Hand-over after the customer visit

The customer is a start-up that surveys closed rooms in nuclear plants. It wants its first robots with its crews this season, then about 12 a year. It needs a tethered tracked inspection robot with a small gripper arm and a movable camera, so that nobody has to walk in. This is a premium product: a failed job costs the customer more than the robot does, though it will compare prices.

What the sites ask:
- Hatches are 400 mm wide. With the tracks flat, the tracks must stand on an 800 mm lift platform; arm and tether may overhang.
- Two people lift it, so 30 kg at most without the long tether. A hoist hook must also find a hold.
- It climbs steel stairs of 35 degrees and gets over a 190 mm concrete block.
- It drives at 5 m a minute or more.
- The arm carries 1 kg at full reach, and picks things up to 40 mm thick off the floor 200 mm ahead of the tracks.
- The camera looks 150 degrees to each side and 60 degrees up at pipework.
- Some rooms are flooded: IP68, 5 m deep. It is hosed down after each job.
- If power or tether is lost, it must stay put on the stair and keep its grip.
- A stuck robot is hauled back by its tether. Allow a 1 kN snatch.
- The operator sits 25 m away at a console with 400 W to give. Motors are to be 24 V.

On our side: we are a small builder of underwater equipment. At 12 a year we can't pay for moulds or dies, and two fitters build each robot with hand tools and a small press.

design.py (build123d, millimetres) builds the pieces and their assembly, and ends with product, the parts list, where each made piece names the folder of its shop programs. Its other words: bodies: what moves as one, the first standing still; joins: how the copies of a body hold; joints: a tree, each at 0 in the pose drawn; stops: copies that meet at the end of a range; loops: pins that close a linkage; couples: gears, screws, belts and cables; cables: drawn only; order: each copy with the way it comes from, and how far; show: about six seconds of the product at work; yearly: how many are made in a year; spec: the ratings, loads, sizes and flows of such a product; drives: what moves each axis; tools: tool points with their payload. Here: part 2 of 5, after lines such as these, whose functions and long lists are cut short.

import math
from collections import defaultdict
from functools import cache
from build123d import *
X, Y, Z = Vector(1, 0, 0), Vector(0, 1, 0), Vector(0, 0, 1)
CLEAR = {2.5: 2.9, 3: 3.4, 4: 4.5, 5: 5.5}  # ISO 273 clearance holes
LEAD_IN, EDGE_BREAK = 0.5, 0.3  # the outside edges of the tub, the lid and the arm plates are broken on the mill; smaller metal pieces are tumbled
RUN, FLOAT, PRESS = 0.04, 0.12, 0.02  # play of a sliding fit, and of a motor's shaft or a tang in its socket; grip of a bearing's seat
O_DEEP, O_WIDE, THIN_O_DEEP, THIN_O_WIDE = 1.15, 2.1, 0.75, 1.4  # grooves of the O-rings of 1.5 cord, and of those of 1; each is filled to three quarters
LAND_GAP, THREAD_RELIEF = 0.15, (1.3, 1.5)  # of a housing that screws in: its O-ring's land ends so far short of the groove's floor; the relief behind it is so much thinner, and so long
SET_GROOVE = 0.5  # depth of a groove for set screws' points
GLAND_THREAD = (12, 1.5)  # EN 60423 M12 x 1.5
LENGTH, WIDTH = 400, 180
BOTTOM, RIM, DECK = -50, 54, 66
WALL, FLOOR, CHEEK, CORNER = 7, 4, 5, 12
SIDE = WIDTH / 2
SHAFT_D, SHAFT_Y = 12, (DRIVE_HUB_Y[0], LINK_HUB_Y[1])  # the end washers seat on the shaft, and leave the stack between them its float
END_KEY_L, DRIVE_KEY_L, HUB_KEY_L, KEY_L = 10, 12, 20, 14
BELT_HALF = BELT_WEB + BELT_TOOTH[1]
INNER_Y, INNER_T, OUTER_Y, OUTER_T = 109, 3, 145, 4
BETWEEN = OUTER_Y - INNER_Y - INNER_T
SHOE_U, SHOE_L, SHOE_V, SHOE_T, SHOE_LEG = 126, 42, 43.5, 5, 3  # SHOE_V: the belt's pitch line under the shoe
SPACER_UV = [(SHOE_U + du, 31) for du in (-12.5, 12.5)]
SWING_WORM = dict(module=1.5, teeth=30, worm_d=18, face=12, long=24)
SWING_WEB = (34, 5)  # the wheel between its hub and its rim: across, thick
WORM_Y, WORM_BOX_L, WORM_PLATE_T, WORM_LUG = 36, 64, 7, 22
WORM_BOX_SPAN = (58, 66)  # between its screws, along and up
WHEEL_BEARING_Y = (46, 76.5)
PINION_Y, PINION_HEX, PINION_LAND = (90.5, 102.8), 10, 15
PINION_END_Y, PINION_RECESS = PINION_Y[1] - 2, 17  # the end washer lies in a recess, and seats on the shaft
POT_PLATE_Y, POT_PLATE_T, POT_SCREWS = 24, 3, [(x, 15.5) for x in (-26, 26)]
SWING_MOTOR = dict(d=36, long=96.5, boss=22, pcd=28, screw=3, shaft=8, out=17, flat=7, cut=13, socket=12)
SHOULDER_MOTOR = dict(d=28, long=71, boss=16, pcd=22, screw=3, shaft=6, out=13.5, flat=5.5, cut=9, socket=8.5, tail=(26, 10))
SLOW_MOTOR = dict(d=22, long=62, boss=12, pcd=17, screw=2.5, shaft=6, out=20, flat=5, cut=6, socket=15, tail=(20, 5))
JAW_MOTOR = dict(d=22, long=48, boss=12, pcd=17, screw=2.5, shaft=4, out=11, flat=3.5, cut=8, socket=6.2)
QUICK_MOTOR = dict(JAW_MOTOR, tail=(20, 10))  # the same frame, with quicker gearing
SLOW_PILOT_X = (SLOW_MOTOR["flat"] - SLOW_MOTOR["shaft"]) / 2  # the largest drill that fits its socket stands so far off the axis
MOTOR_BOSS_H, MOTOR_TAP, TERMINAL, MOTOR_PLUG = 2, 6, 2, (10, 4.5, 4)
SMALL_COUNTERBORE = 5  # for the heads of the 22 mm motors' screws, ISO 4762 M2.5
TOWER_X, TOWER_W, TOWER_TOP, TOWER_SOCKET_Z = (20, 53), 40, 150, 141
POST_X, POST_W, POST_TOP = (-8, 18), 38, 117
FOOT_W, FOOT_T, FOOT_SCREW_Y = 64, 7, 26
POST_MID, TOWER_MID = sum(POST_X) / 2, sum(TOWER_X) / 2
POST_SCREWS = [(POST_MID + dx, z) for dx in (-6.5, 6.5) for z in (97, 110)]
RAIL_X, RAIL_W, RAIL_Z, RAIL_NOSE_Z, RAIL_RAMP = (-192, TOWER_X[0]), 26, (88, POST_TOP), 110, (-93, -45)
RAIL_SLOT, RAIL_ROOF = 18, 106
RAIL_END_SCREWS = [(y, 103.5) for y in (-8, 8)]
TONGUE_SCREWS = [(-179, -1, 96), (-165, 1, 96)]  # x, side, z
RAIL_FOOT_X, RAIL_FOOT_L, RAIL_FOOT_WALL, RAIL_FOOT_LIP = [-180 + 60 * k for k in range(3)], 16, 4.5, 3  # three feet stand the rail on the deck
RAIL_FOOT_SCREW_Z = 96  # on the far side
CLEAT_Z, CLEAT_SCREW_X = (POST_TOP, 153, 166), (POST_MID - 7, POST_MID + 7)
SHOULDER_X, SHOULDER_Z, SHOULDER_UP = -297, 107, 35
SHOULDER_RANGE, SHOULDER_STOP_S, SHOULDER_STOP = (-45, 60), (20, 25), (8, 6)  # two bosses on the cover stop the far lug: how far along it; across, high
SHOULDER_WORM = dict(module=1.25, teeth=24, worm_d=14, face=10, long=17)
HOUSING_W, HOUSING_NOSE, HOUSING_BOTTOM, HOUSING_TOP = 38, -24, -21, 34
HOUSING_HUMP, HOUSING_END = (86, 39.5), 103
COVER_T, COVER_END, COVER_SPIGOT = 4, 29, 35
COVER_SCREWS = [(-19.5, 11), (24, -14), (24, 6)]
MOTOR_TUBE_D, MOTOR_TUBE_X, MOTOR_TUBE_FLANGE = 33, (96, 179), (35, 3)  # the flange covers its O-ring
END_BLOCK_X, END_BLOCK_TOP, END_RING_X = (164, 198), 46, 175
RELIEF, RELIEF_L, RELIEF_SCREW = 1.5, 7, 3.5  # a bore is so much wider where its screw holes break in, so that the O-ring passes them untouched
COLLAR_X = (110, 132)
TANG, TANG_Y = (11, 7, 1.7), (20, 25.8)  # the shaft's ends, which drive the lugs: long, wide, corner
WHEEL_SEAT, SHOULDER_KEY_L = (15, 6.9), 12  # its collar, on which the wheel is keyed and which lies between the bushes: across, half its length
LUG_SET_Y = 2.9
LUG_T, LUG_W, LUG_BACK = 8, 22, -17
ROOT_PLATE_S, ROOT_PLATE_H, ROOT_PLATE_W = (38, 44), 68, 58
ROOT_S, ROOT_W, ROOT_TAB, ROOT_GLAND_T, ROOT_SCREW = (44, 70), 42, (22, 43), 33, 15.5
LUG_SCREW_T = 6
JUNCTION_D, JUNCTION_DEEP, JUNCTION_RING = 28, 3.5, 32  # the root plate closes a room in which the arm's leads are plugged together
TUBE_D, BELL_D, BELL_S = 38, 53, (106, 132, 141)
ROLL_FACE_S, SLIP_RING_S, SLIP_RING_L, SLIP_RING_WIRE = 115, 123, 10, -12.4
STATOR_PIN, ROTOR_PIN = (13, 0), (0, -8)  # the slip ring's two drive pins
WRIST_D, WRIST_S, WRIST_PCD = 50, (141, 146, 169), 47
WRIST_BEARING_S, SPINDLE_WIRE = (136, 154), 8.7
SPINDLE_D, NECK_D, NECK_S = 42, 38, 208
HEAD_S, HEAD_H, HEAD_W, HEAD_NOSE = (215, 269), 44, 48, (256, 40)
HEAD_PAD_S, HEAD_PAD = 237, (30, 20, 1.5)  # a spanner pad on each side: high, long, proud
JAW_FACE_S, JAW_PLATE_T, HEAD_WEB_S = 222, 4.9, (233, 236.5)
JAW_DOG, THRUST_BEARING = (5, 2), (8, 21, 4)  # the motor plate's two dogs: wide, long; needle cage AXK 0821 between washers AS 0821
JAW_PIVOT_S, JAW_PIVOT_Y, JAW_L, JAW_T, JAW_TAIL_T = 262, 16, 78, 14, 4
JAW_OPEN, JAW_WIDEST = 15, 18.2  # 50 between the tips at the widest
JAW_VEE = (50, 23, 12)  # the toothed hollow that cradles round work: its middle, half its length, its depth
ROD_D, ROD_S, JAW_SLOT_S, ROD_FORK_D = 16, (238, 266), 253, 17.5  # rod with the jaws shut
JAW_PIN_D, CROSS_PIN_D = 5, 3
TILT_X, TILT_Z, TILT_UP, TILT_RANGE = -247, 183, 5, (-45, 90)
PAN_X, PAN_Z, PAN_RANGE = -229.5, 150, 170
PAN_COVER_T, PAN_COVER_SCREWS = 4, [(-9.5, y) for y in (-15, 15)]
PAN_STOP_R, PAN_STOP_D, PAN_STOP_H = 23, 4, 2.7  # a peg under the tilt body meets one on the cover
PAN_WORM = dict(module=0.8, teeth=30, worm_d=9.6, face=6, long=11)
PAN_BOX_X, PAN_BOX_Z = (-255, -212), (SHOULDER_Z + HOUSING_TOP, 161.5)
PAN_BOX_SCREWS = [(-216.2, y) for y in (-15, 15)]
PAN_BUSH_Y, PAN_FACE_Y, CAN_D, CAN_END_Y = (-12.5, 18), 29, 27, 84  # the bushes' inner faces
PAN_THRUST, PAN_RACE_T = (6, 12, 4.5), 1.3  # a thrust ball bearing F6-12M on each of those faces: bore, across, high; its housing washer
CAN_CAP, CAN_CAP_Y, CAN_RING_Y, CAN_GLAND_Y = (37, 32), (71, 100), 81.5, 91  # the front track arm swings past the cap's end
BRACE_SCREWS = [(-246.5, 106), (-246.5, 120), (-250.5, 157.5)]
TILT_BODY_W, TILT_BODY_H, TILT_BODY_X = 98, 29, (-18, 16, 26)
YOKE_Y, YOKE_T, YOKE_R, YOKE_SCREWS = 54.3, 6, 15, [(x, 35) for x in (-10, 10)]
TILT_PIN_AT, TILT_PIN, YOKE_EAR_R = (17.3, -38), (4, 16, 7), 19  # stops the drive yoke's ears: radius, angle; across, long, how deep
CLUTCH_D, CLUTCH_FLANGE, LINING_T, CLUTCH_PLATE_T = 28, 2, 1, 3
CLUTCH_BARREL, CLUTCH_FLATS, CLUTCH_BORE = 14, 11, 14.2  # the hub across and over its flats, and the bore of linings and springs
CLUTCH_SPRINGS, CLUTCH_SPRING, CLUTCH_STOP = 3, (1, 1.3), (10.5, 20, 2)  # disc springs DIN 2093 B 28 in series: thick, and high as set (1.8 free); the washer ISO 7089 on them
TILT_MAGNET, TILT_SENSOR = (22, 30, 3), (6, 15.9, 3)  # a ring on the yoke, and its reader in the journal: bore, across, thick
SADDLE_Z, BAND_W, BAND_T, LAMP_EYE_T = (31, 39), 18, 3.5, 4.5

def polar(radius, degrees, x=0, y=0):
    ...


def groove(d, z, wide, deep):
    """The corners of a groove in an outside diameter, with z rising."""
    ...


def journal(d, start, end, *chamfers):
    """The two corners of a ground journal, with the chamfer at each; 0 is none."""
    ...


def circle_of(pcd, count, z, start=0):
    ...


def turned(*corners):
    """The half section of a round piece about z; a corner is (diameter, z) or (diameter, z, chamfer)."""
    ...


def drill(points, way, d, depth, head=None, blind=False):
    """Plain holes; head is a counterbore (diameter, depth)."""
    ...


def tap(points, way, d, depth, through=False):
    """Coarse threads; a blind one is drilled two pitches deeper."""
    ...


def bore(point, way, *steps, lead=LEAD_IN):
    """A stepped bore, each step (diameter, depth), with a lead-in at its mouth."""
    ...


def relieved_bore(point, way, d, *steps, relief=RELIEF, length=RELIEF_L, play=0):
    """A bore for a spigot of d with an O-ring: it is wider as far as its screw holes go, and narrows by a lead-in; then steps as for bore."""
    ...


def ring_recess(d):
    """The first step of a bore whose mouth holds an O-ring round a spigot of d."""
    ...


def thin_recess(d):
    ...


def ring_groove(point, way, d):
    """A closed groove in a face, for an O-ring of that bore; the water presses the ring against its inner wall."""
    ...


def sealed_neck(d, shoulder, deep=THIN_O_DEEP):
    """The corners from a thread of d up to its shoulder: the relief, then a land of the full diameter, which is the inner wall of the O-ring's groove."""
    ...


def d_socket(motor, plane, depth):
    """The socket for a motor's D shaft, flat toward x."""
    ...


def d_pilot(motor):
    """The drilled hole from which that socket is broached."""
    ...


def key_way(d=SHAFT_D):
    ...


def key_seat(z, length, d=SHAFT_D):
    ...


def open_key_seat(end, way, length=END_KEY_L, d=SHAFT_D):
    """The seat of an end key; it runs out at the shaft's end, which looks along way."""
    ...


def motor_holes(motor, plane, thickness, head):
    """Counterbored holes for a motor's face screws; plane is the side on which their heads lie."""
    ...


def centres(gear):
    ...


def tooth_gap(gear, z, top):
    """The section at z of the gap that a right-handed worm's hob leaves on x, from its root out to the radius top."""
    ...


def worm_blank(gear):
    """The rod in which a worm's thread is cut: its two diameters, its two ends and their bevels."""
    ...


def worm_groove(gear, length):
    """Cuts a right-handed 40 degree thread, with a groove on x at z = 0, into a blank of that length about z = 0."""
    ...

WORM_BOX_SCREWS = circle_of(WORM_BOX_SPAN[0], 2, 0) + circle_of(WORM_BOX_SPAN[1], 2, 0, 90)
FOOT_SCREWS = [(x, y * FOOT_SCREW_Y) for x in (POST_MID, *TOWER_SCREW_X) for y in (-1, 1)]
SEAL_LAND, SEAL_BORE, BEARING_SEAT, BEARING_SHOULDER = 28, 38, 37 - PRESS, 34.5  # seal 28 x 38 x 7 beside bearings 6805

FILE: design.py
def make_tension_shoe():
    """Presses the top run down; its slots take up the belt's last slack. z = 0 is the outer plate's face."""
    sole, screw_v = SHOE_V + BELT_HALF, SPACER_UV[0][1]
    with BuildPart() as shoe:
        with BuildSketch():
            with Locations((0, sole + SHOE_T)):
                RectangleRounded(SHOE_L, sole + SHOE_T - screw_v + 10, 2.4, align=(Align.CENTER, Align.MAX))
            with Locations(*[(u - SHOE_U, v) for u, v in SPACER_UV]):
                SlotCenterToCenter(4, CLEAR[5], rotation=90, mode=Mode.SUBTRACT)
        extrude(amount=SHOE_LEG)
        with BuildSketch():
            with Locations((0, sole + SHOE_T / 2)):
                RectangleRounded(SHOE_L, SHOE_T, 2.4)
        extrude(amount=-(OUTER_T + BETWEEN))
    return shoe.part


# ---------------------------------------------------------------- swing drives; y is up from the wheel shaft

SWING_CENTRES = centres(SWING_WORM)
WORM_SEAT = WORM_BOX_L / 2 - 4.5  # inner face of each bearing 6901, which stands 1.5 proud as the plate's pilot
WORM_BOX_BORES = (28 - PRESS, 24 - PRESS)  # bearings 6001 and 6901
WHEEL_CLIP_Y, SWING_KEY_Y = WORM_Y - SWING_WORM["face"] / 2 - 1, WORM_Y + 2


def make_worm_box():
    wall, half, ledge = SIDE - WALL, WORM_BOX_L / 2, POT_PLATE_Y + POT_PLATE_T
    inner, outer = WHEEL_BEARING_Y
    low, top = 11, SWING_CENTRES + 15
    with BuildPart() as box:
        with BuildSketch(Plane.XY.offset(inner)) as column:
            SlotCenterToCenter(WORM_BOX_SPAN[0], 10)
            SlotCenterToCenter(WORM_BOX_SPAN[1], 10, rotation=90)
            Circle(17.5)
            fillet([v for v in column.vertices() if Vector(v).length < 20 and abs(v.Y) > 1], 5.5)
        extrude(amount=wall - inner)
        with BuildSketch(Plane.YZ):  # the worm's barrel, with a lug on each side for the plates' screws
            Polygon((low, ledge), (20, ledge), (20, WORM_Y - 15), (top, WORM_Y - 15), (top, WORM_Y + 15), (low, WORM_Y + 15), align=None)
            with Locations((SWING_CENTRES, WORM_Y)):
                Rectangle(9, 2 * WORM_LUG + 8)
        extrude(amount=half, both=True)
        with BuildSketch(Plane.XY.offset(inner)) as floor:
            Rectangle(WORM_BOX_L, 2 * low, align=(Align.CENTER, Align.MIN))
            SlotCenterToCenter(WORM_BOX_SPAN[0], 10)
            fillet([v for v in floor.vertices() if 0 < v.Y < low], 5.5)
        extrude(amount=WORM_Y + 15 - inner)
        with BuildSketch(Plane.XY.offset(WORM_Y + 15)) as web:
            with Locations((0, SWING_CENTRES)):
                Rectangle(WORM_BOX_L, 9)
            with Locations((0, 16)):
                Rectangle(24, 32)
            add(column.sketch_local)
            fillet([v for v in web.vertices() if abs(v.X) < 12.01 and v.Y > 10 and (abs(v.X) > 11.99 or abs(v.Y - SWING_CENTRES - 4.5) < 0.01)], 5.5)
        extrude(amount=WORM_LUG - 11)
        with BuildSketch():  # room for the wheel
            Circle(25.5)
        extrude(amount=inner, mode=Mode.SUBTRACT)
        bore((0, 0, inner), -Z, (WORM_BOX_BORES[0], 8), (24, 20))
        bore((0, 0, wall), Z, (WORM_BOX_BORES[0], wall - outer), (24, 20))
        for side in (-1, 1):
            bore((side * half, SWING_CENTRES, WORM_Y), X * side, (WORM_BOX_BORES[1], half))
            tap([(side * half, SWING_CENTRES, WORM_Y + dz) for dz in (-WORM_LUG, WORM_LUG)], X * side, 4, 9)
        tap([(x, y, wall) for x, y, _ in WORM_BOX_SCREWS], Z, 5, 9)
        tap([(x, y, ledge) for x, y in POT_SCREWS], -Z, 3, 6)
    return box.part


def make_worm_plate():
    """Holds a worm bearing in; the inner one of each pair carries the motor. z = 0 lies on the box."""
    with BuildPart() as plate:
        with BuildSketch():
            Circle(SWING_MOTOR["d"] / 2)
            with Locations((-WORM_LUG, 0), (WORM_LUG, 0)):
                Circle(4)
            make_hull()
        extrude(amount=WORM_PLATE_T)
        bore((0, 0, 0), -Z, (24, 1.5), (19, WORM_PLATE_T), lead=0)
        bore((0, 0, WORM_PLATE_T), Z, (SWING_MOTOR["boss"] + 0.1, MOTOR_BOSS_H + 0.3), lead=0)
        motor_holes(SWING_MOTOR, Plane.XY.rotated((180, 0, 0)), WORM_PLATE_T, (6, 3.5))
        drill([(x, 0, WORM_PLATE_T) for x in (-WORM_LUG, WORM_LUG)], Z, CLEAR[4], WORM_PLATE_T)
    return plate.part


def worm(gear, motor, below, above):
    """A worm about z = 0 between the corners of its two ends; the motor's socket is in the upper one."""
    _, outside, _, _, bevel, _ = worm_blank(gear)
    neck, end, length, socket = outside - 2 * bevel, above[-1][1], gear["long"], motor["socket"]
    with BuildPart() as blank:
        revolve(turned((0, below[0][1]), *below, (neck, below[-1][1]), (neck, -length / 2), (outside, bevel - length / 2), (outside, length / 2 - bevel), (neck, length / 2),
                       (neck, above[0][1]), *above, (0, end)), Axis.Z)
        with BuildPart(mode=Mode.PRIVATE) as core:
            Cylinder(outside / 2 + 1, length + 1)
        with BuildPart(mode=Mode.PRIVATE) as threaded:
            add(blank.part & core.part)
            worm_groove(gear, length)
        add(core.part, mode=Mode.SUBTRACT)
        add(threaded.part)
        drill([(0, 0, end)], Z, d_pilot(motor), socket + 1, blind=True)
        d_socket(motor, Plane.XY.offset(end), socket)
    return blank.part


SWING_JOURNALS = [(12, -WORM_SEAT - 6, -WORM_SEAT, LEAD_IN, 0), (12, WORM_SEAT, WORM_SEAT + 6, 0, LEAD_IN)]


def make_swing_worm():
    return worm(SWING_WORM, SWING_MOTOR, *[journal(*sizes) for sizes in SWING_JOURNALS])


def worm_wheel(gear, hub_d, hub, bore_d):
    """A throated wheel about z = 0, with a tooth and its keyway on x."""
    module, teeth, half = gear["module"], gear["teeth"], gear["face"] / 2
    outside = round(module * (teeth + 2.7), 1)
    with BuildPart(mode=Mode.PRIVATE) as cutter:
        loft([tooth_gap(gear, (half + 0.1) * k / 3, outside / 2 + 0.05) for k in range(-3, 4)])
    with BuildPart() as wheel:
        with BuildSketch(Plane.XZ):
            add(turned((bore_d, hub[0], 0.3), (hub_d, hub[0]), *([(hub_d, -half)] if hub[0] < -half else []), (outside, -half), (outside, half), (hub_d, half), (hub_d, hub[1]), (bore_d, hub[1], 0.3)).rotate(Axis.X, -90))
            with Locations((centres(gear), 0)):
                Circle(gear["worm_d"] / 2 - module, mode=Mode.SUBTRACT)
        revolve(axis=Axis.Z)
        with PolarLocations(0, teeth, 180 / teeth):
            add(cutter.part, mode=Mode.SUBTRACT)
        key_way(bore_d)
    return wheel.part


def make_swing_wheel():
    hub = (-SWING_WORM["face"] / 2, WHEEL_BEARING_Y[0] - WORM_Y)
    with BuildPart() as wheel:
        add(worm_wheel(SWING_WORM, 20, hub, SHAFT_D))
        with BuildSketch(Plane.XY.offset(SWING_WEB[1] / 2), Plane.XY.offset(hub[0])):
            Circle(SWING_WEB[0] / 2)
            Circle(10, mode=Mode.SUBTRACT)
        extrude(amount=-hub[0] - SWING_WEB[1] / 2, mode=Mode.SUBTRACT)
    return wheel.part


def make_pinion_shaft():
    start, collar, end, d, seat = POT_PLATE_Y + POT_PLATE_T + 0.5, WHEEL_BEARING_Y[1] + 8, PINION_END_Y, SHAFT_D - 0.01, 11.4
    with BuildPart() as shaft:
        revolve(turned((0, start), (d, start, 0.3), (d, WHEEL_CLIP_Y - 0.1), (11.5, WHEEL_CLIP_Y - 0.1), (11.5, WHEEL_CLIP_Y + 1), (d, WHEEL_CLIP_Y + 1), (d, collar), (PINION_LAND, collar),
                       (PINION_LAND, PINION_Y[0], LEAD_IN), (seat, PINION_Y[0]), (seat, end, LEAD_IN), (0, end)), Axis.Z)
        with BuildSketch(Plane.XY.offset(PINION_Y[0])):
            Circle(seat)
            RegularPolygon(PINION_HEX / 2, 6, major_radius=False, mode=Mode.SUBTRACT)
        extrude(amount=PINION_Y[1] - PINION_Y[0], mode=Mode.SUBTRACT)
        key_seat(SWING_KEY_Y, KEY_L)
        tap([(0, 0, end)], Z, 4, 8.5)
        drill([(0, 0, start)], -Z, 4, 7, blind=True)  # takes the potentiometer's knurled spindle
    return shaft.part


def make_pot_plate():
    with BuildPart() as plate:
        with BuildSketch():
            Circle(10)
            with Locations(*POT_SCREWS):
                Circle(4)
            make_hull()
            with Locations(*POT_SCREWS):
                Circle(CLEAR[3] / 2, mode=Mode.SUBTRACT)
            Circle(3.5, mode=Mode.SUBTRACT)  # M7 x 0.75
        extrude(amount=POT_PLATE_T)
    return plate.part


# ---------------------------------------------------------------- boom


def make_tower():
    """Holds the rail's tail, and leads the tool socket's wires up from the chassis."""
    long = TOWER_X[1] - TOWER_X[0]
    with BuildPart() as tower:
        with BuildSketch(Plane.YZ.offset(TOWER_X[0])) as end:
            half = [(FOOT_W / 2, DECK), (FOOT_W / 2, DECK + FOOT_T), (TOWER_W / 2, DECK + FOOT_T), (TOWER_W / 2, TOWER_TOP - 4), (TOWER_W / 2 - 4, TOWER_TOP)]
            Polygon(*half, *[(-y, z) for y, z in half[::-1]], align=None)
        extrude(amount=long)
        drill([(x, y, DECK + FOOT_T) for x, y in FOOT_SCREWS[2:]], Z, CLEAR[5], FOOT_T)
        drill([(TOWER_X[1], y, z) for y, z in RAIL_END_SCREWS], X, CLEAR[5], long, (9.5, 8))
        drill([(TOWER_MID, 0, DECK)], -Z, 8, TOWER_SOCKET_Z - DECK + 2, blind=True)
        bore((TOWER_X[1], 0, TOWER_SOCKET_Z), X, (12, 11), (10.5, long / 2 + 5), lead=0)
    return tower.part


def make_rail_post():
    long = POST_X[1] - POST_X[0]
    with BuildPart() as post:
        with BuildSketch(Plane.YZ.offset(POST_X[0])):
            half = [(FOOT_W / 2, DECK), (FOOT_W / 2, DECK + FOOT_T), (POST_W / 2, DECK + FOOT_T), (POST_W / 2, POST_TOP), (RAIL_W / 2 + 0.05, POST_TOP), (RAIL_W / 2 + 0.05, RAIL_Z[0])]
            Polygon(*half, *[(-y, z) for y, z in half[::-1]], align=None)
        extrude(amount=long)
        drill([(x, y, DECK + FOOT_T) for x, y in FOOT_SCREWS[:2]], Z, CLEAR[5], FOOT_T)
        for side in (-1, 1):
            drill([(x, side * POST_W / 2, z) for x, z in POST_SCREWS], Y * side, CLEAR[4], (POST_W - RAIL_W) / 2)
    return post.part


def make_deck_rail():
    with BuildPart() as rail:
        with BuildSketch(Plane.XZ) as side:
            Polygon((RAIL_X[0], RAIL_Z[0]), (RAIL_X[1], RAIL_Z[0]), (RAIL_X[1], RAIL_Z[1]), (RAIL_RAMP[1], RAIL_Z[1]), (RAIL_RAMP[0], RAIL_NOSE_Z), (RAIL_X[0], RAIL_NOSE_Z), align=None)
            fillet(side.vertices().filter_by_position(Axis.X, *RAIL_RAMP), 60)
        extrude(amount=RAIL_W / 2, both=True)
        with BuildSketch(Plane.XY.offset(RAIL_Z[0])):  # channel
            with Locations((POST_X[0] - 4, 0)):
                RectangleRounded(LENGTH, RAIL_SLOT, 7, align=(Align.MAX, Align.CENTER))
        extrude(amount=RAIL_ROOF - RAIL_Z[0], mode=Mode.SUBTRACT)
        for x, side, z in TONGUE_SCREWS:
            drill([(x, side * RAIL_W / 2, z)], Y * side, CLEAR[5], (RAIL_W - RAIL_SLOT) / 2)
        for side in (-1, 1):
            tap([(x, side * RAIL_W / 2, z) for x, z in POST_SCREWS], Y * side, 4, 7.2)
        tap([(RAIL_X[1], y, z) for y, z in RAIL_END_SCREWS], X, 5, 11.5)
        tap([(x, 0, RAIL_Z[1]) for x in CLEAT_SCREW_X], Z, 4, 8)
        tap([(x, RAIL_W / 2, RAIL_FOOT_SCREW_Z) for x in RAIL_FOOT_X], Y, 4, (RAIL_W - RAIL_SLOT) / 2, through=True)
    return rail.part


def make_rail_foot():
    """The rail lies between its lip and its taller cheek."""
    half, seat = RAIL_W / 2 + RAIL_FOOT_WALL, RAIL_W / 2
    with BuildPart() as foot:
        with BuildSketch(Plane.YZ):
            Polygon((-half, DECK), (half, DECK), (half, RAIL_FOOT_SCREW_Z + 6), (seat, RAIL_FOOT_SCREW_Z + 6), (seat, RAIL_Z[0]), (-seat - 0.2, RAIL_Z[0]),
                    (-seat - 0.2, RAIL_Z[0] + RAIL_FOOT_LIP), (-half, RAIL_Z[0] + RAIL_FOOT_LIP), align=None)
            with Locations((0, DECK)):
                RectangleRounded(RAIL_W, 2 * (RAIL_Z[0] - DECK - RAIL_FOOT_WALL), 6, mode=Mode.SUBTRACT)
        extrude(amount=RAIL_FOOT_L / 2, both=True)
        drill([(0, half, RAIL_FOOT_SCREW_Z)], Y, CLEAR[4], RAIL_FOOT_WALL)
    return foot.part


CLEAT_CABLES = (-17.5, -12, -6.5, 6.5, 12, 17.5)


def cleat(bottom, top, groove_z):
    with BuildPart() as block:
        with BuildSketch(Plane.YZ.offset(POST_X[0])):
            with Locations((0, (bottom + top) / 2)):
                RectangleRounded(POST_W + 6, top - bottom, 2)
            with Locations(*[(side * CLEAT_CABLES[-2], groove_z) for side in (-1, 1)]):
                SlotCenterToCenter(CLEAT_CABLES[-1] - CLEAT_CABLES[-3], 5.2, mode=Mode.SUBTRACT)
        extrude(amount=POST_X[1] - POST_X[0])
        drill([(x, 0, top) for x in CLEAT_SCREW_X], Z, CLEAR[4], top - bottom)
    return block.part


def make_cleat_base():
    return cleat(CLEAT_Z[0], CLEAT_Z[1], CLEAT_Z[1])


def make_cleat_cap():
    return cleat(CLEAT_Z[1], CLEAT_Z[2], CLEAT_Z[1])


# ---------------------------------------------------------------- shoulder

SHOULDER_CENTRES = centres(SHOULDER_WORM)
SHOULDER_FACE_X, END_GLAND_Z = HOUSING_END + 1, SHOULDER_CENTRES + 8
THRUST_X = MOTOR_TUBE_X[0] - 8  # bearing 6001 takes the worm's thrust both ways: between collar and circlip, and between housing and motor tube
NOSE_OUTLINE = [(-14, HOUSING_TOP), (HOUSING_NOSE, 24), (HOUSING_NOSE, -10), (-13, HOUSING_BOTTOM)]


def make_shoulder_housing():
    half, rail_x, cover_y = HOUSING_W / 2, RAIL_X[0] - SHOULDER_X, HOUSING_W / 2 - COVER_T
    with BuildPart() as housing:
        with BuildSketch(Plane.XZ):
            Polygon(*NOSE_OUTLINE, (rail_x, HOUSING_BOTTOM), (rail_x, RAIL_NOSE_Z - SHOULDER_Z), (HOUSING_END, RAIL_NOSE_Z - SHOULDER_Z), (HOUSING_END, HOUSING_HUMP[1]),
                    HOUSING_HUMP, (HOUSING_HUMP[0], HOUSING_TOP), align=None)
        extrude(amount=half, both=True)
        with BuildSketch(Plane.YZ.offset(rail_x)):  # the tongue that lies in the rail
            with Locations((0, RAIL_ROOF - SHOULDER_Z)):
                Rectangle(RAIL_SLOT - 0.1, RAIL_ROOF - RAIL_Z[0], align=(Align.CENTER, Align.MAX))
        extrude(amount=36)
        with BuildSketch(Plane.XZ.offset(-cover_y)):  # bed of the cover
            with Locations((COVER_END, 0)):
                Rectangle(100, 100, align=(Align.MAX, Align.CENTER))
        extrude(amount=-COVER_T, mode=Mode.SUBTRACT)
        with BuildSketch(Plane.XY.offset(HOUSING_BOTTOM)):  # lightening pocket
            with Locations((61, 0)):
                RectangleRounded(52, 24, 7)
        extrude(amount=28, mode=Mode.SUBTRACT)
        bore((0, cover_y, 0), Y, thin_recess(COVER_SPIGOT), (COVER_SPIGOT, cover_y + 7), lead=0)
        bore((0, -half, 0), -Y, (18, 4), (16, half - 7))
        bore((HOUSING_END, 0, SHOULDER_CENTRES), X, thin_recess(30), (30, HOUSING_END - MOTOR_TUBE_X[0]), (WORM_BOX_BORES[0], HOUSING_END - THRUST_X), (17.5, HOUSING_END + 14), lead=0)
        drill([(-14, 0, SHOULDER_CENTRES)], X, 10, 5, blind=True)
        tap([(x, cover_y, z) for x, z in COVER_SCREWS], Y, 3, 5)
        tap([(x - SHOULDER_X, y, HOUSING_TOP) for x, y in PAN_BOX_SCREWS], Z, 4, 9)
        tap([(x - SHOULDER_X, -half, z - SHOULDER_Z) for x, z in BRACE_SCREWS[:2]], -Y, 3, 6)
        for x, side, z in TONGUE_SCREWS:
            tap([(x - SHOULDER_X, side * (RAIL_SLOT - 0.1) / 2, z - SHOULDER_Z)], Y * side, 5, 9.5)
    return housing.part


def make_shoulder_cover():
    half = HOUSING_W / 2
    with BuildPart() as cover:
        with BuildSketch(Plane.XZ.offset(-half)):
            Polygon(*NOSE_OUTLINE[:-1], (-4, -30), (2, -30), (COVER_END - 0.2, HOUSING_BOTTOM), (COVER_END - 0.2, HOUSING_TOP), align=None)
        extrude(amount=COVER_T)
        with BuildSketch(Plane.XZ.offset(-half)):
            for angle, s, side in zip(SHOULDER_RANGE, SHOULDER_STOP_S, (-1, 1)):
                with Locations(polar(side * (LUG_W + SHOULDER_STOP[0]) / 2, 90 - angle, *polar(s, 180 - angle))):
                    Circle(SHOULDER_STOP[0] / 2)
        extrude(amount=-SHOULDER_STOP[1])
        with BuildSketch(Plane.XZ.offset(COVER_T - half)):
            Circle((COVER_SPIGOT - RUN) / 2)
        extrude(amount=5)
        with BuildSketch(Plane.XZ.offset(COVER_T - half)):
            Circle(10.5)
        extrude(amount=half - COVER_T - 7)
        bore((0, half, 0), Y, (18, 4), (16, half - 7))
        drill([(x, half, z) for x, z in COVER_SCREWS], Y, CLEAR[3], COVER_T, (6.2, 1.7))
    return cover.part


SHOULDER_JOURNALS = [(6 - RUN, -18, -11.4, LEAD_IN, 0), (12, THRUST_X, MOTOR_TUBE_X[0], 0, 0), (12, MOTOR_TUBE_X[0] + 1.1, MOTOR_TUBE_X[0] + 2.6, 0, LEAD_IN)]


def make_shoulder_worm():
    nose, seat, tail = (journal(*sizes) for sizes in SHOULDER_JOURNALS)
    collar, clip_groove = [(11.5, 14), (11.5, THRUST_X - 4), (15.5, THRUST_X - 4), (15.5, THRUST_X)], [(11.5, seat[1][1]), (11.5, tail[0][1])]
    return worm(SHOULDER_WORM, SHOULDER_MOTOR, nose, [*collar, *seat, *clip_groove, *tail])


def make_shoulder_wheel():
    d, half = WHEEL_SEAT
    return worm_wheel(SHOULDER_WORM, 24, (-half, half), d)


def make_shoulder_shaft():
    (root, end), (collar, half), d = TANG_Y, WHEEL_SEAT, SHAFT_D - RUN
    side = [(collar - RUN / 2, half, 0.3), (11.4, half), (11.4, half + 1.5), (d, half + 1.5), (d, end, LEAD_IN), (0, end)]
    with BuildPart() as shaft:
        revolve(turned(*[(size, -z, *lead) for size, z, *lead in side[::-1]], *side), Axis.Z)
        key_seat(0, SHOULDER_KEY_L, collar)
        with BuildSketch(Plane.XY.offset(root), Plane.XY.offset(-end)):
            Circle(SHAFT_D)
            RectangleRounded(TANG[0] - FLOAT, TANG[1] - FLOAT, TANG[2], mode=Mode.SUBTRACT)
        extrude(amount=end - root, mode=Mode.SUBTRACT)
    return shaft.part


def make_motor_tube():
    (start, end), (flange_d, flange_t) = MOTOR_TUBE_X, MOTOR_TUBE_FLANGE
    nose, ring = HOUSING_END - start, END_RING_X - start
    with BuildPart() as tube:
        revolve(turned((19, 0), (30, 0, LEAD_IN), *sealed_neck(30, nose), (flange_d, nose), (flange_d, nose + flange_t), (MOTOR_TUBE_D, nose + flange_t), *groove(MOTOR_TUBE_D, ring, 2, O_DEEP),
                       (MOTOR_TUBE_D, end - start, LEAD_IN), (28.4, end - start, LEAD_IN), (28.4, nose + 1), (16.1, nose + 1), (16.1, 3.2), (19, 3.2)), Axis.Z)
        motor_holes(SHOULDER_MOTOR, Plane.XY.rotated((180, 0, 0)), nose + 1, (5.8, 3.2))
    return tube.part


def make_end_block():
    """Closes the motor tube and stands it on the rail."""
    start, end = END_BLOCK_X
    bottom = RAIL_NOSE_Z - SHOULDER_Z
    with BuildPart() as block:
        with BuildSketch(Plane.YZ.offset(start)):
            with Locations((0, (bottom + END_BLOCK_TOP) / 2)):
                RectangleRounded(HOUSING_W + 4, END_BLOCK_TOP - bottom, 3)
        extrude(amount=end - start)
        relieved_bore((start, 0, SHOULDER_CENTRES), -X, MOTOR_TUBE_D, MOTOR_TUBE_X[1] - start, (29, end - start - 7), play=RUN)
        drill([(end, 0, END_GLAND_Z)], X, GLAND_THREAD[0], 7)
        for side in (-1, 1):
            tap([(start + RELIEF_SCREW, side * (HOUSING_W + 4) / 2, SHOULDER_CENTRES)], Y * side, 4, 6, through=True)
    return block.part


def make_tube_collar():
    start, end = COLLAR_X
    bottom = RAIL_NOSE_Z - SHOULDER_Z
    with BuildPart() as collar:
        with BuildSketch(Plane.YZ.offset(start)):
            with Locations((0, (bottom + SHOULDER_CENTRES + 19) / 2)):
                RectangleRounded(HOUSING_W + 4, SHOULDER_CENTRES + 19 - bottom, 9)
        extrude(amount=end - start)
        bore((start, 0, SHOULDER_CENTRES), -X, (MOTOR_TUBE_D + RUN, end - start))
        tap([((start + end) / 2, (HOUSING_W + 4) / 2, SHOULDER_CENTRES)], Y, 4, 6, through=True)
    return collar.part


# ---------------------------------------------------------------- gripper arm; z is s, x is up


def make_shoulder_lug():
    with BuildPart() as lug:
        with BuildSketch(Plane.XZ) as flat:
            with Locations((0, LUG_BACK)):
                Rectangle(LUG_W, ROOT_PLATE_S[0] - LUG_BACK, align=(Align.CENTER, Align.MIN))
            fillet(flat.vertices().group_by(Axis.Y)[0], 3)
        extrude(amount=-LUG_T)
        with BuildSketch(Plane.XZ):
            RectangleRounded(*TANG, rotation=90)
        extrude(amount=TANG_Y[0] - TANG_Y[1] - 0.2, mode=Mode.SUBTRACT)
        tap([(LUG_W / 2, LUG_SET_Y, 0)], X, 4, LUG_W / 2, through=True)  # a set screw takes up the tang's play, and locks the lug on it
        tap([(t, LUG_T / 2, ROOT_PLATE_S[0]) for t in (-LUG_SCREW_T, LUG_SCREW_T)], Z, 4, 11.5)
    return lug.part


ROOT_SCREWS = [(t * ROOT_SCREW, y * ROOT_SCREW) for t in (-1, 1) for y in (-1, 1)]
LUG_SCREWS = [(t * LUG_SCREW_T, y * (TANG_Y[0] + LUG_T / 2)) for t in (-1, 1) for y in (-1, 1)]
TOOL_SCREWS = [(-27, y, ROOT_PLATE_S[1]) for y in (-12, 12)]  # they take a probe's bracket under the arm


def make_root_plate():
    back, front = ROOT_PLATE_S
    with BuildPart() as plate:
        with BuildSketch(Plane.XY.offset(back)):
            RectangleRounded(ROOT_PLATE_H, ROOT_PLATE_W, 4)
            with Locations((ROOT_GLAND_T, 0)):
                Circle(9.5, mode=Mode.SUBTRACT)
        extrude(amount=front - back)
        bore((0, 0, front), Z, (JUNCTION_D, JUNCTION_DEEP), lead=0)
        ring_groove((0, 0, front), Z, JUNCTION_RING)
        drill([(t, y, back) for t, y in ROOT_SCREWS], -Z, CLEAR[4], front - back, (8.2, 2.4))
        drill([(t, y, front) for t, y in LUG_SCREWS], Z, CLEAR[4], front - back)
        tap(TOOL_SCREWS, Z, 4, front - back, through=True)
    return plate.part


ROOT_PLUG_S = 56
ROOT_BLANKS = [((27, -ROOT_TAB[0] / 2, 64), -Y), ((34, 0, ROOT_S[1]), Z)]  # spare tapped holes for a tool's cable clips, blanked by their screws


def make_root_block():
    back, front = ROOT_S
    with BuildPart() as block:
        with BuildSketch(Plane.XY.offset(back)) as flat:
            RectangleRounded(ROOT_W, ROOT_W - 2, 4)
            Rectangle(ROOT_TAB[1], ROOT_TAB[0], align=(Align.MIN, Align.CENTER))
            fillet([v for v in flat.vertices() if abs(abs(v.Y) - ROOT_TAB[0] / 2) < 0.01], 4.2)
        extrude(amount=front - back)
        bore((0, 0, front), Z, thin_recess(33), (33, 9), (32, front - back - 3), (JUNCTION_D, front - back), lead=0)  # M33 x 1
        bore((ROOT_GLAND_T, 0, back), -Z, (12, 7.5), (10.5, ROOT_PLUG_S - back + 3), lead=0)
        bore((ROOT_TAB[1], 0, ROOT_PLUG_S), X, (8, ROOT_TAB[1] - ROOT_GLAND_T), (7, ROOT_TAB[1] - 12), lead=0)  # wire way, plugged M8 x 1
        tap([(t, y, back) for t, y in ROOT_SCREWS], -Z, 4, 8)
        for point, way in ROOT_BLANKS:
            tap([point], way, 3, 5)
    return block.part


def make_arm_tube():
    start, (cone, wide, end), seat = ROOT_S[1] - 7.5, BELL_S, WRIST_BEARING_S[0]
    with BuildPart() as tube:
        revolve(turned((28, start, LEAD_IN), (33, start, LEAD_IN), *sealed_neck(33, ROOT_S[1]), (TUBE_D, ROOT_S[1]), (TUBE_D, cone), (BELL_D, wide), (BELL_D, end, 0.5),
                       (41.2, end), (41.2, end - O_DEEP), (37, end - O_DEEP), (37, seat), (34.5, seat), (34.5, SLIP_RING_S + SLIP_RING_L), (32.1, SLIP_RING_S + SLIP_RING_L, LEAD_IN), (32.1, SLIP_RING_S), (30, SLIP_RING_S), (30, ROLL_FACE_S + 5),
                       (15, ROLL_FACE_S + 5), (15, ROLL_FACE_S + 2.3), (12.1, ROLL_FACE_S + 2.3), (12.1, ROLL_FACE_S), (28, ROLL_FACE_S)), Axis.Z)
        motor_holes(SLOW_MOTOR, Plane.XY.offset(ROLL_FACE_S + 5), 5, (SMALL_COUNTERBORE, 2.7))
        drill([(SLIP_RING_WIRE, 0, ROLL_FACE_S + 5)], Z, 2.8, 5)
        drill([(*STATOR_PIN, ROLL_FACE_S + 5)], Z, 2.2, 3.3, blind=True)
        tap(circle_of(WRIST_PCD, 6, end, 30), Z, 3, 6)
    return tube.part


def make_wrist_housing():
    (back, flange, front), (rear, fore) = WRIST_S, WRIST_BEARING_S
    with BuildPart() as housing:
        revolve(turned((BEARING_SEAT, back, 0.3), (BELL_D, back, 0.5), (BELL_D, flange), (WRIST_D, flange), (WRIST_D, front, 1), (SEAL_BORE, front, LEAD_IN), (SEAL_BORE, fore + 7), (BEARING_SEAT, fore + 7, 0.3), (BEARING_SEAT, fore),
                       (BEARING_SHOULDER, fore), (BEARING_SHOULDER, rear + 7), (BEARING_SEAT, rear + 7)), Axis.Z)
        with BuildSketch(Plane.XY.offset(flange)):  # flutes for the screws' heads
            with PolarLocations(WRIST_PCD / 2 + 3, 6, 30):
                SlotCenterToCenter(6, 6.2)
        extrude(amount=front - flange, mode=Mode.SUBTRACT)
        drill(circle_of(WRIST_PCD, 6, flange, 30), Z, CLEAR[3], flange - back)
    return housing.part


WRIST_CLIP_S, SPINDLE_MOUTH, ROTOR_CLIP_S, ROTOR_SEAT_S = WRIST_BEARING_S[0] - 1.2, 8.5, SLIP_RING_S - 1.1, SLIP_RING_S + SLIP_RING_L

def make_wrist_spindle():
    hub, tail, land, body, head = SLIP_RING_S - 2.4, ROTOR_SEAT_S, WRIST_BEARING_S[1] + 7, WRIST_S[2] + 0.6, HEAD_S[0]
    with BuildPart() as spindle:
        revolve(turned((0, hub), (12 - RUN, hub, LEAD_IN), (12 - RUN, ROTOR_CLIP_S), (11.5, ROTOR_CLIP_S), (11.5, SLIP_RING_S), (12 - RUN, SLIP_RING_S), (12 - RUN, tail),
                       (25, tail, LEAD_IN), (25, WRIST_CLIP_S - 0.1), (23.9, WRIST_CLIP_S - 0.1), (23.9, WRIST_BEARING_S[0]), (25, WRIST_BEARING_S[0]), (25, land),
                       (SEAL_LAND, land, LEAD_IN), (SEAL_LAND, body), (SPINDLE_D, body, 0.5), (SPINDLE_D, NECK_S, 2), (NECK_D, NECK_S), (NECK_D, head), *[(d, -s) for d, s in sealed_neck(30, -head, O_DEEP)[::-1]],
                       (30, JAW_FACE_S, LEAD_IN), (23, JAW_FACE_S), (23, land + 1), (0, land + 1)), Axis.Z)
        drill([(SLOW_PILOT_X, 0, hub)], -Z, SLOW_MOTOR["flat"], SLOW_MOTOR["socket"] + 1, blind=True)
        d_socket(SLOW_MOTOR, Plane((0, 0, hub), x_dir=X, z_dir=-Z), SLOW_MOTOR["socket"])
        drill([(0, 0, hub)], -Z, 6.5, SPINDLE_MOUTH)
        drill([(0, SPINDLE_WIRE, tail)], -Z, 3.5, land + 1 - tail)  # wires to the jaw motor
        drill([(*ROTOR_PIN, tail)], -Z, 2.2, 4, blind=True)
        with Locations((0, 0, JAW_FACE_S)):  # slots for the motor plate's dogs
            Box(NECK_D, JAW_DOG[0], 2 * (JAW_DOG[1] + 0.2), mode=Mode.SUBTRACT)
    return spindle.part


def make_jaw_motor_plate():
    """Its two dogs lie in the spindle's slots and take the motor's torque; it floats by a tenth, so that the head always seats on its O-ring."""
    with BuildPart() as plate:
        revolve(turned((12.1, 0), (28.8, 0), (28.8, JAW_PLATE_T, 0.3), (15, JAW_PLATE_T), (15, JAW_PLATE_T - 2.7), (12.1, JAW_PLATE_T - 2.7)), Axis.Z)
        with BuildSketch():
            Circle(28.8 / 2)
            Circle(23 / 2, mode=Mode.SUBTRACT)
            Rectangle(NECK_D, JAW_DOG[0] - 0.1, mode=Mode.INTERSECT)
        extrude(amount=-JAW_DOG[1])
        motor_holes(JAW_MOTOR, Plane.XY.offset(JAW_PLATE_T), JAW_PLATE_T, (SMALL_COUNTERBORE, 2.7))
    return plate.part


def make_gripper_head():
    back, front = HEAD_S
    plate = JAW_FACE_S + JAW_PLATE_T + 0.1
    with BuildPart() as head:
        with BuildSketch(Plane.XY.offset(back)) as block:
            Rectangle(HEAD_H, HEAD_W)
            chamfer(block.vertices(), 5)
        extrude(amount=HEAD_NOSE[0] - back)
        with BuildSketch(Plane.XY.offset(HEAD_NOSE[0])) as nose:
            Rectangle(HEAD_NOSE[1], HEAD_W - 2)
            chamfer(nose.vertices(), 3)
        extrude(amount=front - HEAD_NOSE[0])
        with BuildSketch(Plane.XZ):
            with Locations((0, HEAD_PAD_S)):
                RectangleRounded(*HEAD_PAD[:2], 2)
        extrude(amount=HEAD_W / 2 + HEAD_PAD[2], both=True)
        with BuildSketch(Plane.XY.offset(JAW_SLOT_S)):
            Rectangle(JAW_T + 0.3, HEAD_W)
        extrude(amount=front - JAW_SLOT_S, mode=Mode.SUBTRACT)
        bore((0, 0, back), -Z, ring_recess(30), (30, JAW_FACE_S - back + 1.5), (29, plate - back), (THRUST_BEARING[1] + 0.5, HEAD_WEB_S[0] - back), (8.5, HEAD_WEB_S[1] - back), lead=0)  # M30 x 1
        relieved_bore((0, 0, front), Z, ROD_D, front - HEAD_WEB_S[1], relief=ROD_FORK_D - ROD_D, length=front - JAW_SLOT_S)
        drill([(HEAD_NOSE[1] / 2, y * JAW_PIVOT_Y, JAW_PIVOT_S) for y in (-1, 1)], X, JAW_PIN_D + 0.05, HEAD_NOSE[1])
    return head.part


def make_jaw_screw():
    start, collar = JAW_FACE_S + JAW_PLATE_T + 0.1, HEAD_WEB_S[0] - THRUST_BEARING[2]
    with BuildPart() as screw:
        revolve(turned((0, start), (20, start, 0.3), (20, collar, 0.3), (8 - RUN, collar), (8 - RUN, HEAD_WEB_S[1] - 0.3, 0.5), (4.6, HEAD_WEB_S[1] - 0.3), (4.6, ROD_S[0]), (6, ROD_S[0]), (6, ROD_S[0] + 11, 0.5), (0, ROD_S[0] + 11)), Axis.Z)
        drill([(0, 0, start)], -Z, d_pilot(JAW_MOTOR), 6.8, blind=True)
        d_socket(JAW_MOTOR, Plane((0, 0, start), x_dir=X, z_dir=-Z), JAW_MOTOR["socket"])
    return screw.part


ROD_RING_S = ROD_S[0] + 4


def make_push_rod():
    back, front = ROD_S
    d, floor, fork = ROD_D - 0.06, ROD_D - 2 * O_DEEP, ROD_FORK_D - 0.1
    with BuildPart() as rod:
        revolve(turned((0, back), (d, back, LEAD_IN), (d, ROD_RING_S - 1), (floor, ROD_RING_S - 1), (floor, ROD_RING_S + 1), (d, ROD_RING_S + 1), (d, JAW_SLOT_S + 0.5),
                       (fork, JAW_SLOT_S + 0.5, 0.3), (fork, front, 1), (0, front)), Axis.Z)
        with Locations((0, 0, front)):
            Box(2 * JAW_TAIL_T + 0.5, ROD_FORK_D, 2 * (front - JAW_PIVOT_S + 8), mode=Mode.SUBTRACT)
        tap([(0, 0, back)], -Z, 6, 12.5)
        drill([(ROD_FORK_D / 2, 0, JAW_PIVOT_S)], X, CROSS_PIN_D, ROD_FORK_D)
    return rod.part


def make_jaw():
    """The left jaw about its pivot: x runs along the finger, y toward the other jaw."""
    grip, hub, (middle, half, deep) = JAW_PIVOT_Y, 6.5, JAW_VEE
    flank = math.degrees(math.atan(deep / half))  # steeper than the jaws ever splay, so that the tips hook
    near, far = grip - 0.06, round(grip / math.cos(math.radians(JAW_WIDEST)) - 0.05, 2)
    with BuildPart() as jaw:
        with BuildSketch(Plane.XY.offset(-JAW_T / 2)) as finger:
            Polygon((0, -hub), (middle + 2, -hub), (JAW_L, grip - 7), (JAW_L, grip), (middle + half, grip), (middle, grip - deep), (middle - half, grip), (22, grip), (16, hub), (0, hub), align=None)
            fillet([v for v in finger.vertices() if abs(v.X - middle) < 0.01 or abs(v.X - 16) < 0.01], 3.3)
            with Locations(*[polar(along, 90 - side * (90 - flank), *polar(2.2, 90 + side * flank, middle, grip - deep)) for side in (-1, 1) for along in (6, 13.5, 21)]):
                Circle(3.5, mode=Mode.SUBTRACT)
            Circle(hub)
        extrude(amount=JAW_T)
        with BuildSketch(Plane.XY.offset(0.05)) as tail:
            with Locations((0, (grip + 1) / 2)):
                SlotCenterToCenter(grip + 1, 9, rotation=90)
            with Locations((0, (near + far) / 2)):  # the pin meets the slot's end with the jaws wide open
                SlotCenterToCenter(far - near, CROSS_PIN_D + 0.1, rotation=90, mode=Mode.SUBTRACT)
        extrude(amount=JAW_TAIL_T)
        drill([(0, 0, JAW_T / 2)], Z, JAW_PIN_D, JAW_T)
    return jaw.part


# ---------------------------------------------------------------- camera mount; the pan box counts from the pan axis at its worm

PAN_CENTRES = centres(PAN_WORM)
PAN_TOP = PAN_BOX_Z[1] - PAN_Z
PAN_NECK = TILT_Z - TILT_BODY_H / 2 - PAN_Z
PAN_BORES, PAN_BUSH_END = (PAN_THRUST[1], 10), PAN_BUSH_Y[0] - 4  # bushes 6 x 12 x 6 and 6 x 10 x 4; the worm's thrust bearings lie in the wider bore
PAN_NOSE_Y, PAN_NOSE_L = PAN_FACE_Y - 5, 8
PAN_PILOT, PAN_FLOOR, PAN_BUSH_Z = 27, -5, PAN_NECK - 1.2  # the spindle runs in two flanged bushes, one in the floor and one on top of the cover
PAN_ROOF = 5.5  # the underside of the cover's pilot, which holds the spindle's collar down
PAN_COVER_SEATS = {3: 1.8, 4: 2.3}  # the heads lie so deep in the cover, under the stop peg's way


def make_pan_box():
    bottom, half, worm_x, boss_end = PAN_BOX_Z[0] - PAN_Z, HOUSING_W / 2, -PAN_CENTRES, PAN_NOSE_Y + PAN_NOSE_L
    with BuildPart() as box:
        with BuildSketch(Plane.XY.offset(bottom)):
            with Locations((sum(PAN_BOX_X) / 2 - PAN_X, 0)):
                Rectangle(PAN_BOX_X[1] - PAN_BOX_X[0], HOUSING_W)
        extrude(amount=PAN_TOP - bottom)
        with BuildSketch(Plane.XZ.offset(-half)):  # the motor's boss
            with Locations((worm_x, 0)):
                RectangleRounded(30, 30, 5)
        extrude(amount=half - boss_end)
        bore((0, 0, PAN_TOP), Z, thin_recess(PAN_PILOT), (PAN_PILOT, PAN_TOP - PAN_FLOOR), (8, PAN_TOP - PAN_FLOOR + 3), lead=0)
        tap([(x, y, PAN_TOP) for x, y in PAN_COVER_SCREWS], Z, 3, 6.6)
        bore((worm_x, boss_end, 0), Y, thin_recess(25), (25, PAN_NOSE_L), (PAN_BORES[0], boss_end - PAN_BUSH_Y[0]), (PAN_BORES[1], boss_end - PAN_BUSH_END), lead=0)  # M25 x 1
        drill([(x - PAN_X, y, PAN_TOP) for x, y in PAN_BOX_SCREWS], Z, CLEAR[4], PAN_TOP - bottom)
        tap([(BRACE_SCREWS[2][0] - PAN_X, -half, BRACE_SCREWS[2][1] - PAN_Z)], -Y, 3, 6)
    return box.part


def make_pan_cover():
    """Centred in the box by its pilot; it carries the upper bush and the pan's stop."""
    top, back, corners = PAN_TOP + PAN_COVER_T, PAN_BOX_X[1] - PAN_X, [(x - PAN_X, y) for x, y in PAN_BOX_SCREWS]
    with BuildPart() as cover:
        with BuildSketch(Plane.XY.offset(PAN_TOP)) as flat:
            half = [(-back, HOUSING_W / 2 - 0.1), (back, HOUSING_W / 2 - 0.1), (back + 2, 10), (PAN_STOP_R + 3.5, 3)]
            Polygon(*half[::-1], *[(x, -y) for x, y in half], align=None)
            fillet(flat.vertices().filter_by(lambda v: abs(abs(v.Y) - 10) > 0.01), 2)
            fillet(flat.vertices().filter_by(lambda v: abs(abs(v.Y) - 10) < 0.01), 6)
        extrude(amount=PAN_COVER_T)
        revolve(turned((0, PAN_ROOF), (PAN_PILOT - RUN, PAN_ROOF, LEAD_IN), (PAN_PILOT - RUN, top), (21, top), (21, PAN_BUSH_Z), (0, PAN_BUSH_Z)), Axis.Z)
        with BuildSketch(Plane.XY.offset(top)):
            with Locations((PAN_STOP_R, 0)):
                Circle(PAN_STOP_D / 2)
        extrude(amount=PAN_STOP_H)
        with BuildSketch(Plane.XY.offset(top)):
            with Locations(*[(x + 5.8, y + math.copysign(5.8, y)) for x, y in corners]):
                RectangleRounded(20, 20, 4.3)
        extrude(amount=-PAN_COVER_SEATS[4], mode=Mode.SUBTRACT)
        bore((0, 0, PAN_BUSH_Z), Z, (14, 4))
        bore((0, 0, PAN_ROOF), -Z, (12.1, PAN_BUSH_Z - PAN_ROOF))
        drill([(x, y, top) for x, y in corners], Z, CLEAR[4], PAN_COVER_T)
        drill([(x, y, top) for x, y in PAN_COVER_SCREWS], Z, CLEAR[3], PAN_COVER_T, (6.2, PAN_COVER_SEATS[3]))
    return cover.part


PAN_RING_Z, PAN_TANG = 9, 7
PAN_SEAT_D, PAN_COLLAR_D, PAN_HUB, PAN_KEY_L = 10, 16, (-3.9, 4.3), 8  # the wheel lies between the spindle's collar and the lower bush's flange


def make_pan_wheel():
    return worm_wheel(PAN_WORM, 18, PAN_HUB, PAN_SEAT_D)


def make_pan_spindle():
    """The wheel is keyed on from below; the tilt body sits on its tang, and is screwed down on the shoulder."""
    d, seat, (low, high), foot, collar, top = SHAFT_D - RUN, PAN_SEAT_D - RUN / 2, PAN_HUB, PAN_FLOOR - 2.7, PAN_ROOF - 0.1, PAN_NECK + PAN_TANG
    with BuildPart() as spindle:
        revolve(turned((0, foot), (6 - RUN, foot, LEAD_IN), (6 - RUN, low), (seat, low, 0.3), (seat, high), (PAN_COLLAR_D, high), (PAN_COLLAR_D, collar), (d, collar),
                       *groove(d, PAN_RING_Z, 2, O_DEEP - RUN / 2), (d, top, LEAD_IN), (0, top)), Axis.Z)
        open_key_seat(low, -1, PAN_KEY_L, PAN_SEAT_D)
        with BuildSketch(Plane.XY.offset(top)):
            Circle(d)
            RectangleRounded(TANG[0] - FLOAT, TANG[1] - FLOAT, TANG[2], rotation=90, mode=Mode.SUBTRACT)
        extrude(amount=-PAN_TANG, mode=Mode.SUBTRACT)
        tap([(0, 0, top)], Z, 4, 8.5)
    return spindle.part


PAN_WORM_JOURNALS = [(PAN_THRUST[0] - RUN, PAN_BUSH_END + 0.5, PAN_BUSH_Y[0] + PAN_THRUST[2] + 0.1, 0.3, 0), (PAN_THRUST[0] - RUN, PAN_BUSH_Y[1] - PAN_THRUST[2] - 0.1, PAN_NOSE_Y - 0.1, 0, 0.3)]


def make_pan_worm():
    nose, tail = (journal(*sizes) for sizes in PAN_WORM_JOURNALS)
    return worm(PAN_WORM, QUICK_MOTOR, nose, [(11, 9), (11, tail[0][1]), *tail])


def make_pan_motor_can():
    """Screws into the pan box by its nose, at z = 0, before its lead is plugged in; the motor sits on its floor."""
    floor, end, ring, screws = (y - PAN_NOSE_Y for y in (PAN_FACE_Y, CAN_END_Y, CAN_RING_Y, CAN_CAP_Y[0] + RELIEF_SCREW))
    d = CAN_D - RUN
    with BuildPart() as can:
        revolve(turned((10.4, 0), (25, 0, LEAD_IN), *sealed_neck(25, PAN_NOSE_L), (30, PAN_NOSE_L), (30, PAN_NOSE_L + 2), (d, PAN_NOSE_L + 2),
                       *groove(d, screws, 4.2, SET_GROOVE - RUN / 2), *groove(d, ring, THIN_O_WIDE, THIN_O_DEEP - RUN / 2), (d, end, LEAD_IN), (23, end), (23, floor + 6),
                       (22.2, floor + 6), (22.2, floor), (12.1, floor), (12.1, floor - MOTOR_BOSS_H - 0.1), (10.4, floor - MOTOR_BOSS_H - 0.1)), Axis.Z)  # M25 x 1
        motor_holes(QUICK_MOTOR, Plane.XY.rotated((180, 0, 0)), floor, (SMALL_COUNTERBORE, 2.5))
    return can.part


def make_pan_motor_cap():
    """Is pushed straight onto the can, its gland aft, once the motor is plugged in; z is the distance from the robot's middle plane."""
    (start, end), side = CAN_CAP_Y, CAN_CAP[0] / 2
    with BuildPart() as cap:
        with BuildSketch(Plane.XY.offset(start)):
            RectangleRounded(*CAN_CAP, 8)
        extrude(amount=end - start)
        relieved_bore((0, 0, start), -Z, CAN_D, CAN_END_Y - start, (24, end - start - 2.5))
        drill([(side, 0, CAN_GLAND_Y)], X, 8, side - 8)  # M8 x 1
        for way in (-1, 1):
            tap([(way * side, 0, start + RELIEF_SCREW)], X * way, 4, 6, through=True)
    return cap.part


TILT_SPIGOT, TILT_RING_Z, TILT_SCREW_Z = (24, 25.4, 5.5, 10.5), -8.3, -2.7  # spigot: across at its ring and at its screws, and the depth of the screws' step and of the whole
TILT_COLLAR = YOKE_Y - TILT_BODY_W / 2 - 0.3
TILT_CAP_END = TILT_COLLAR + YOKE_T + 0.5
TILT_SENSOR_SEAT, TILT_FLANGE_T = 3.5, 1.8  # the angle sensor lies dry in the cap, and reads the magnet on the yoke through the cap's neck


def make_tilt_motor_cap():
    """Takes a connector, and is the tilt yoke's journal. With both on it and the motor plugged in, it is pushed straight into the housing, on which z = 0 lies."""
    (seal, wide, step, long), room, neck = TILT_SPIGOT, TILT_SENSOR[1] + 0.1, TILT_MAGNET[0] - 1
    with BuildPart() as cap:
        revolve(turned((room, -long, LEAD_IN), (seal - RUN, -long, LEAD_IN), *groove(seal - RUN, TILT_RING_Z, 1.4, THIN_O_DEEP - RUN / 2), (seal - RUN, 0.2 - step), (wide - RUN, 0.2 - step),
                       *groove(wide - RUN, TILT_SCREW_Z, 3.2, SET_GROOVE), (wide - RUN, 0), (CAN_D, 0), (CAN_D, TILT_FLANGE_T, 0.3), (neck, TILT_FLANGE_T), (neck, TILT_COLLAR, 0.3), (18 - RUN, TILT_COLLAR),
                       (18 - RUN, TILT_CAP_END, LEAD_IN), (12, TILT_CAP_END), (12, TILT_SENSOR_SEAT), (room, TILT_SENSOR_SEAT)), Axis.Z)
    return cap.part


TILT_FACE_Y, TILT_CAP_L, TILT_PIN_XZ = TILT_BODY_W / 2 - 12, 7, polar(*TILT_PIN_AT)


def make_tilt_body():
    (front, back, lug), (seal, wide, step, long) = TILT_BODY_X, TILT_SPIGOT
    half, top, pan = TILT_BODY_W / 2, TILT_BODY_H / 2, PAN_X - TILT_X
    with BuildPart() as body:
        with BuildSketch(Plane.XY.offset(-top)) as plan:
            with Locations(((front + back) / 2, 0)):
                Rectangle(back - front, TILT_BODY_W)
            Rectangle(lug, 32, align=(Align.MIN, Align.CENTER))
            fillet([v for v in plan.vertices() if abs(abs(v.Y) - 16) < 0.01 and v.X < lug - 1], 6.5)
        extrude(amount=TILT_BODY_H)
        with BuildSketch(Plane.XY.offset(-top)):
            with Locations((pan - PAN_STOP_R, 0)):
                Circle(PAN_STOP_D / 2)
        extrude(amount=-PAN_STOP_H)
        relieved_bore((0, -half, 0), -Y, seal, long + 0.5, (23, half + TILT_FACE_Y), relief=wide - seal, length=step)
        for x, way in ((front, -X), (back, X)):
            tap([(x, -half - TILT_SCREW_Z, 0)], way, 3, 8, through=True)
        drill([(-TILT_PIN_XZ[0], half, TILT_PIN_XZ[1])], Y, TILT_PIN[0], TILT_PIN[2] + 1, blind=True)
        bore((0, half, 0), Y, thin_recess(24), (24, TILT_CAP_L), (15, TILT_CAP_L + 2.7), (12.1, half - TILT_FACE_Y), lead=0)  # M24 x 1
        motor_holes(SLOW_MOTOR, Plane((0, half - TILT_CAP_L, 0), x_dir=X, z_dir=Y), 5, (SMALL_COUNTERBORE, 2.7))
        with BuildSketch(Plane.XY.offset(-top)):
            with Locations((pan, 0)):
                RectangleRounded(*TANG, rotation=90)
        extrude(amount=PAN_TANG + 0.2, mode=Mode.SUBTRACT)
        drill([(pan, 0, top)], Z, CLEAR[4], TILT_BODY_H - PAN_TANG, (8, 4.2))
    return body.part


def make_seal_cap():
    """Seals the tilt motor's shaft."""
    with BuildPart() as cap:
        revolve(turned((7, 0.5 - TILT_CAP_L), (24, 0.5 - TILT_CAP_L, LEAD_IN), *sealed_neck(24, 0), (TILT_BODY_H, 0), (TILT_BODY_H, 2, 0.3), (12, 2, LEAD_IN), (12, -2.5), (7, -2.5)), Axis.Z)
        drill(circle_of(18, 2, 2), Z, 3, 2.5, blind=True)  # for a pin spanner
    return cap.part


def yoke_plate():
    with BuildPart() as plate:
        with BuildSketch():
            Circle(YOKE_R)
            Rectangle(2 * YOKE_R, SADDLE_Z[1], align=(Align.CENTER, Align.MIN))
        extrude(amount=YOKE_T)
        drill([(x, z, YOKE_T) for x, z in YOKE_SCREWS], Z, CLEAR[4], YOKE_T)
    return plate.part


def make_bearing_yoke():
    with BuildPart() as plate:
        add(yoke_plate())
        bore((0, 0, YOKE_T), Z, (24, YOKE_T))
    return plate.part


def make_drive_yoke():
    """Lies between the clutch's linings; its two ears meet the stop pin."""
    radius, angle = TILT_PIN_AT
    beside = math.degrees(math.asin(TILT_PIN[0] / 2 / radius))
    first, last = angle - TILT_RANGE[0] + beside, angle - TILT_RANGE[1] - beside
    with BuildPart() as plate:
        with BuildSketch():
            Circle(YOKE_EAR_R)
            Polygon((0, 0), *[polar(2 * YOKE_EAR_R, a) for a in (last, (first + last) / 2, first)], align=None, mode=Mode.SUBTRACT)
        extrude(amount=YOKE_T)
        add(yoke_plate())
        bore((0, 0, YOKE_T), Z, (CLUTCH_BARREL, YOKE_T))
    return plate.part


CLUTCH_Y = YOKE_Y - LINING_T - CLUTCH_FLANGE
CLUTCH_PLATE_Z, CLUTCH_SOCKET, CLUTCH_SET_Z = CLUTCH_FLANGE + YOKE_T + 2 * LINING_T, 6, 3.9
CLUTCH_SPRING_Z, CLUTCH_FLATS_Z = CLUTCH_PLATE_Z + CLUTCH_PLATE_T, CLUTCH_PLATE_Z - 0.7
CLUTCH_STOP_Z = CLUTCH_SPRING_Z + CLUTCH_SPRINGS * CLUTCH_SPRING[1]
CLUTCH_NUT_Z = CLUTCH_STOP_Z + CLUTCH_STOP[2]
CLUTCH_THREAD = (CLUTCH_STOP_Z + THREAD_RELIEF[1], CLUTCH_NUT_Z + 6)
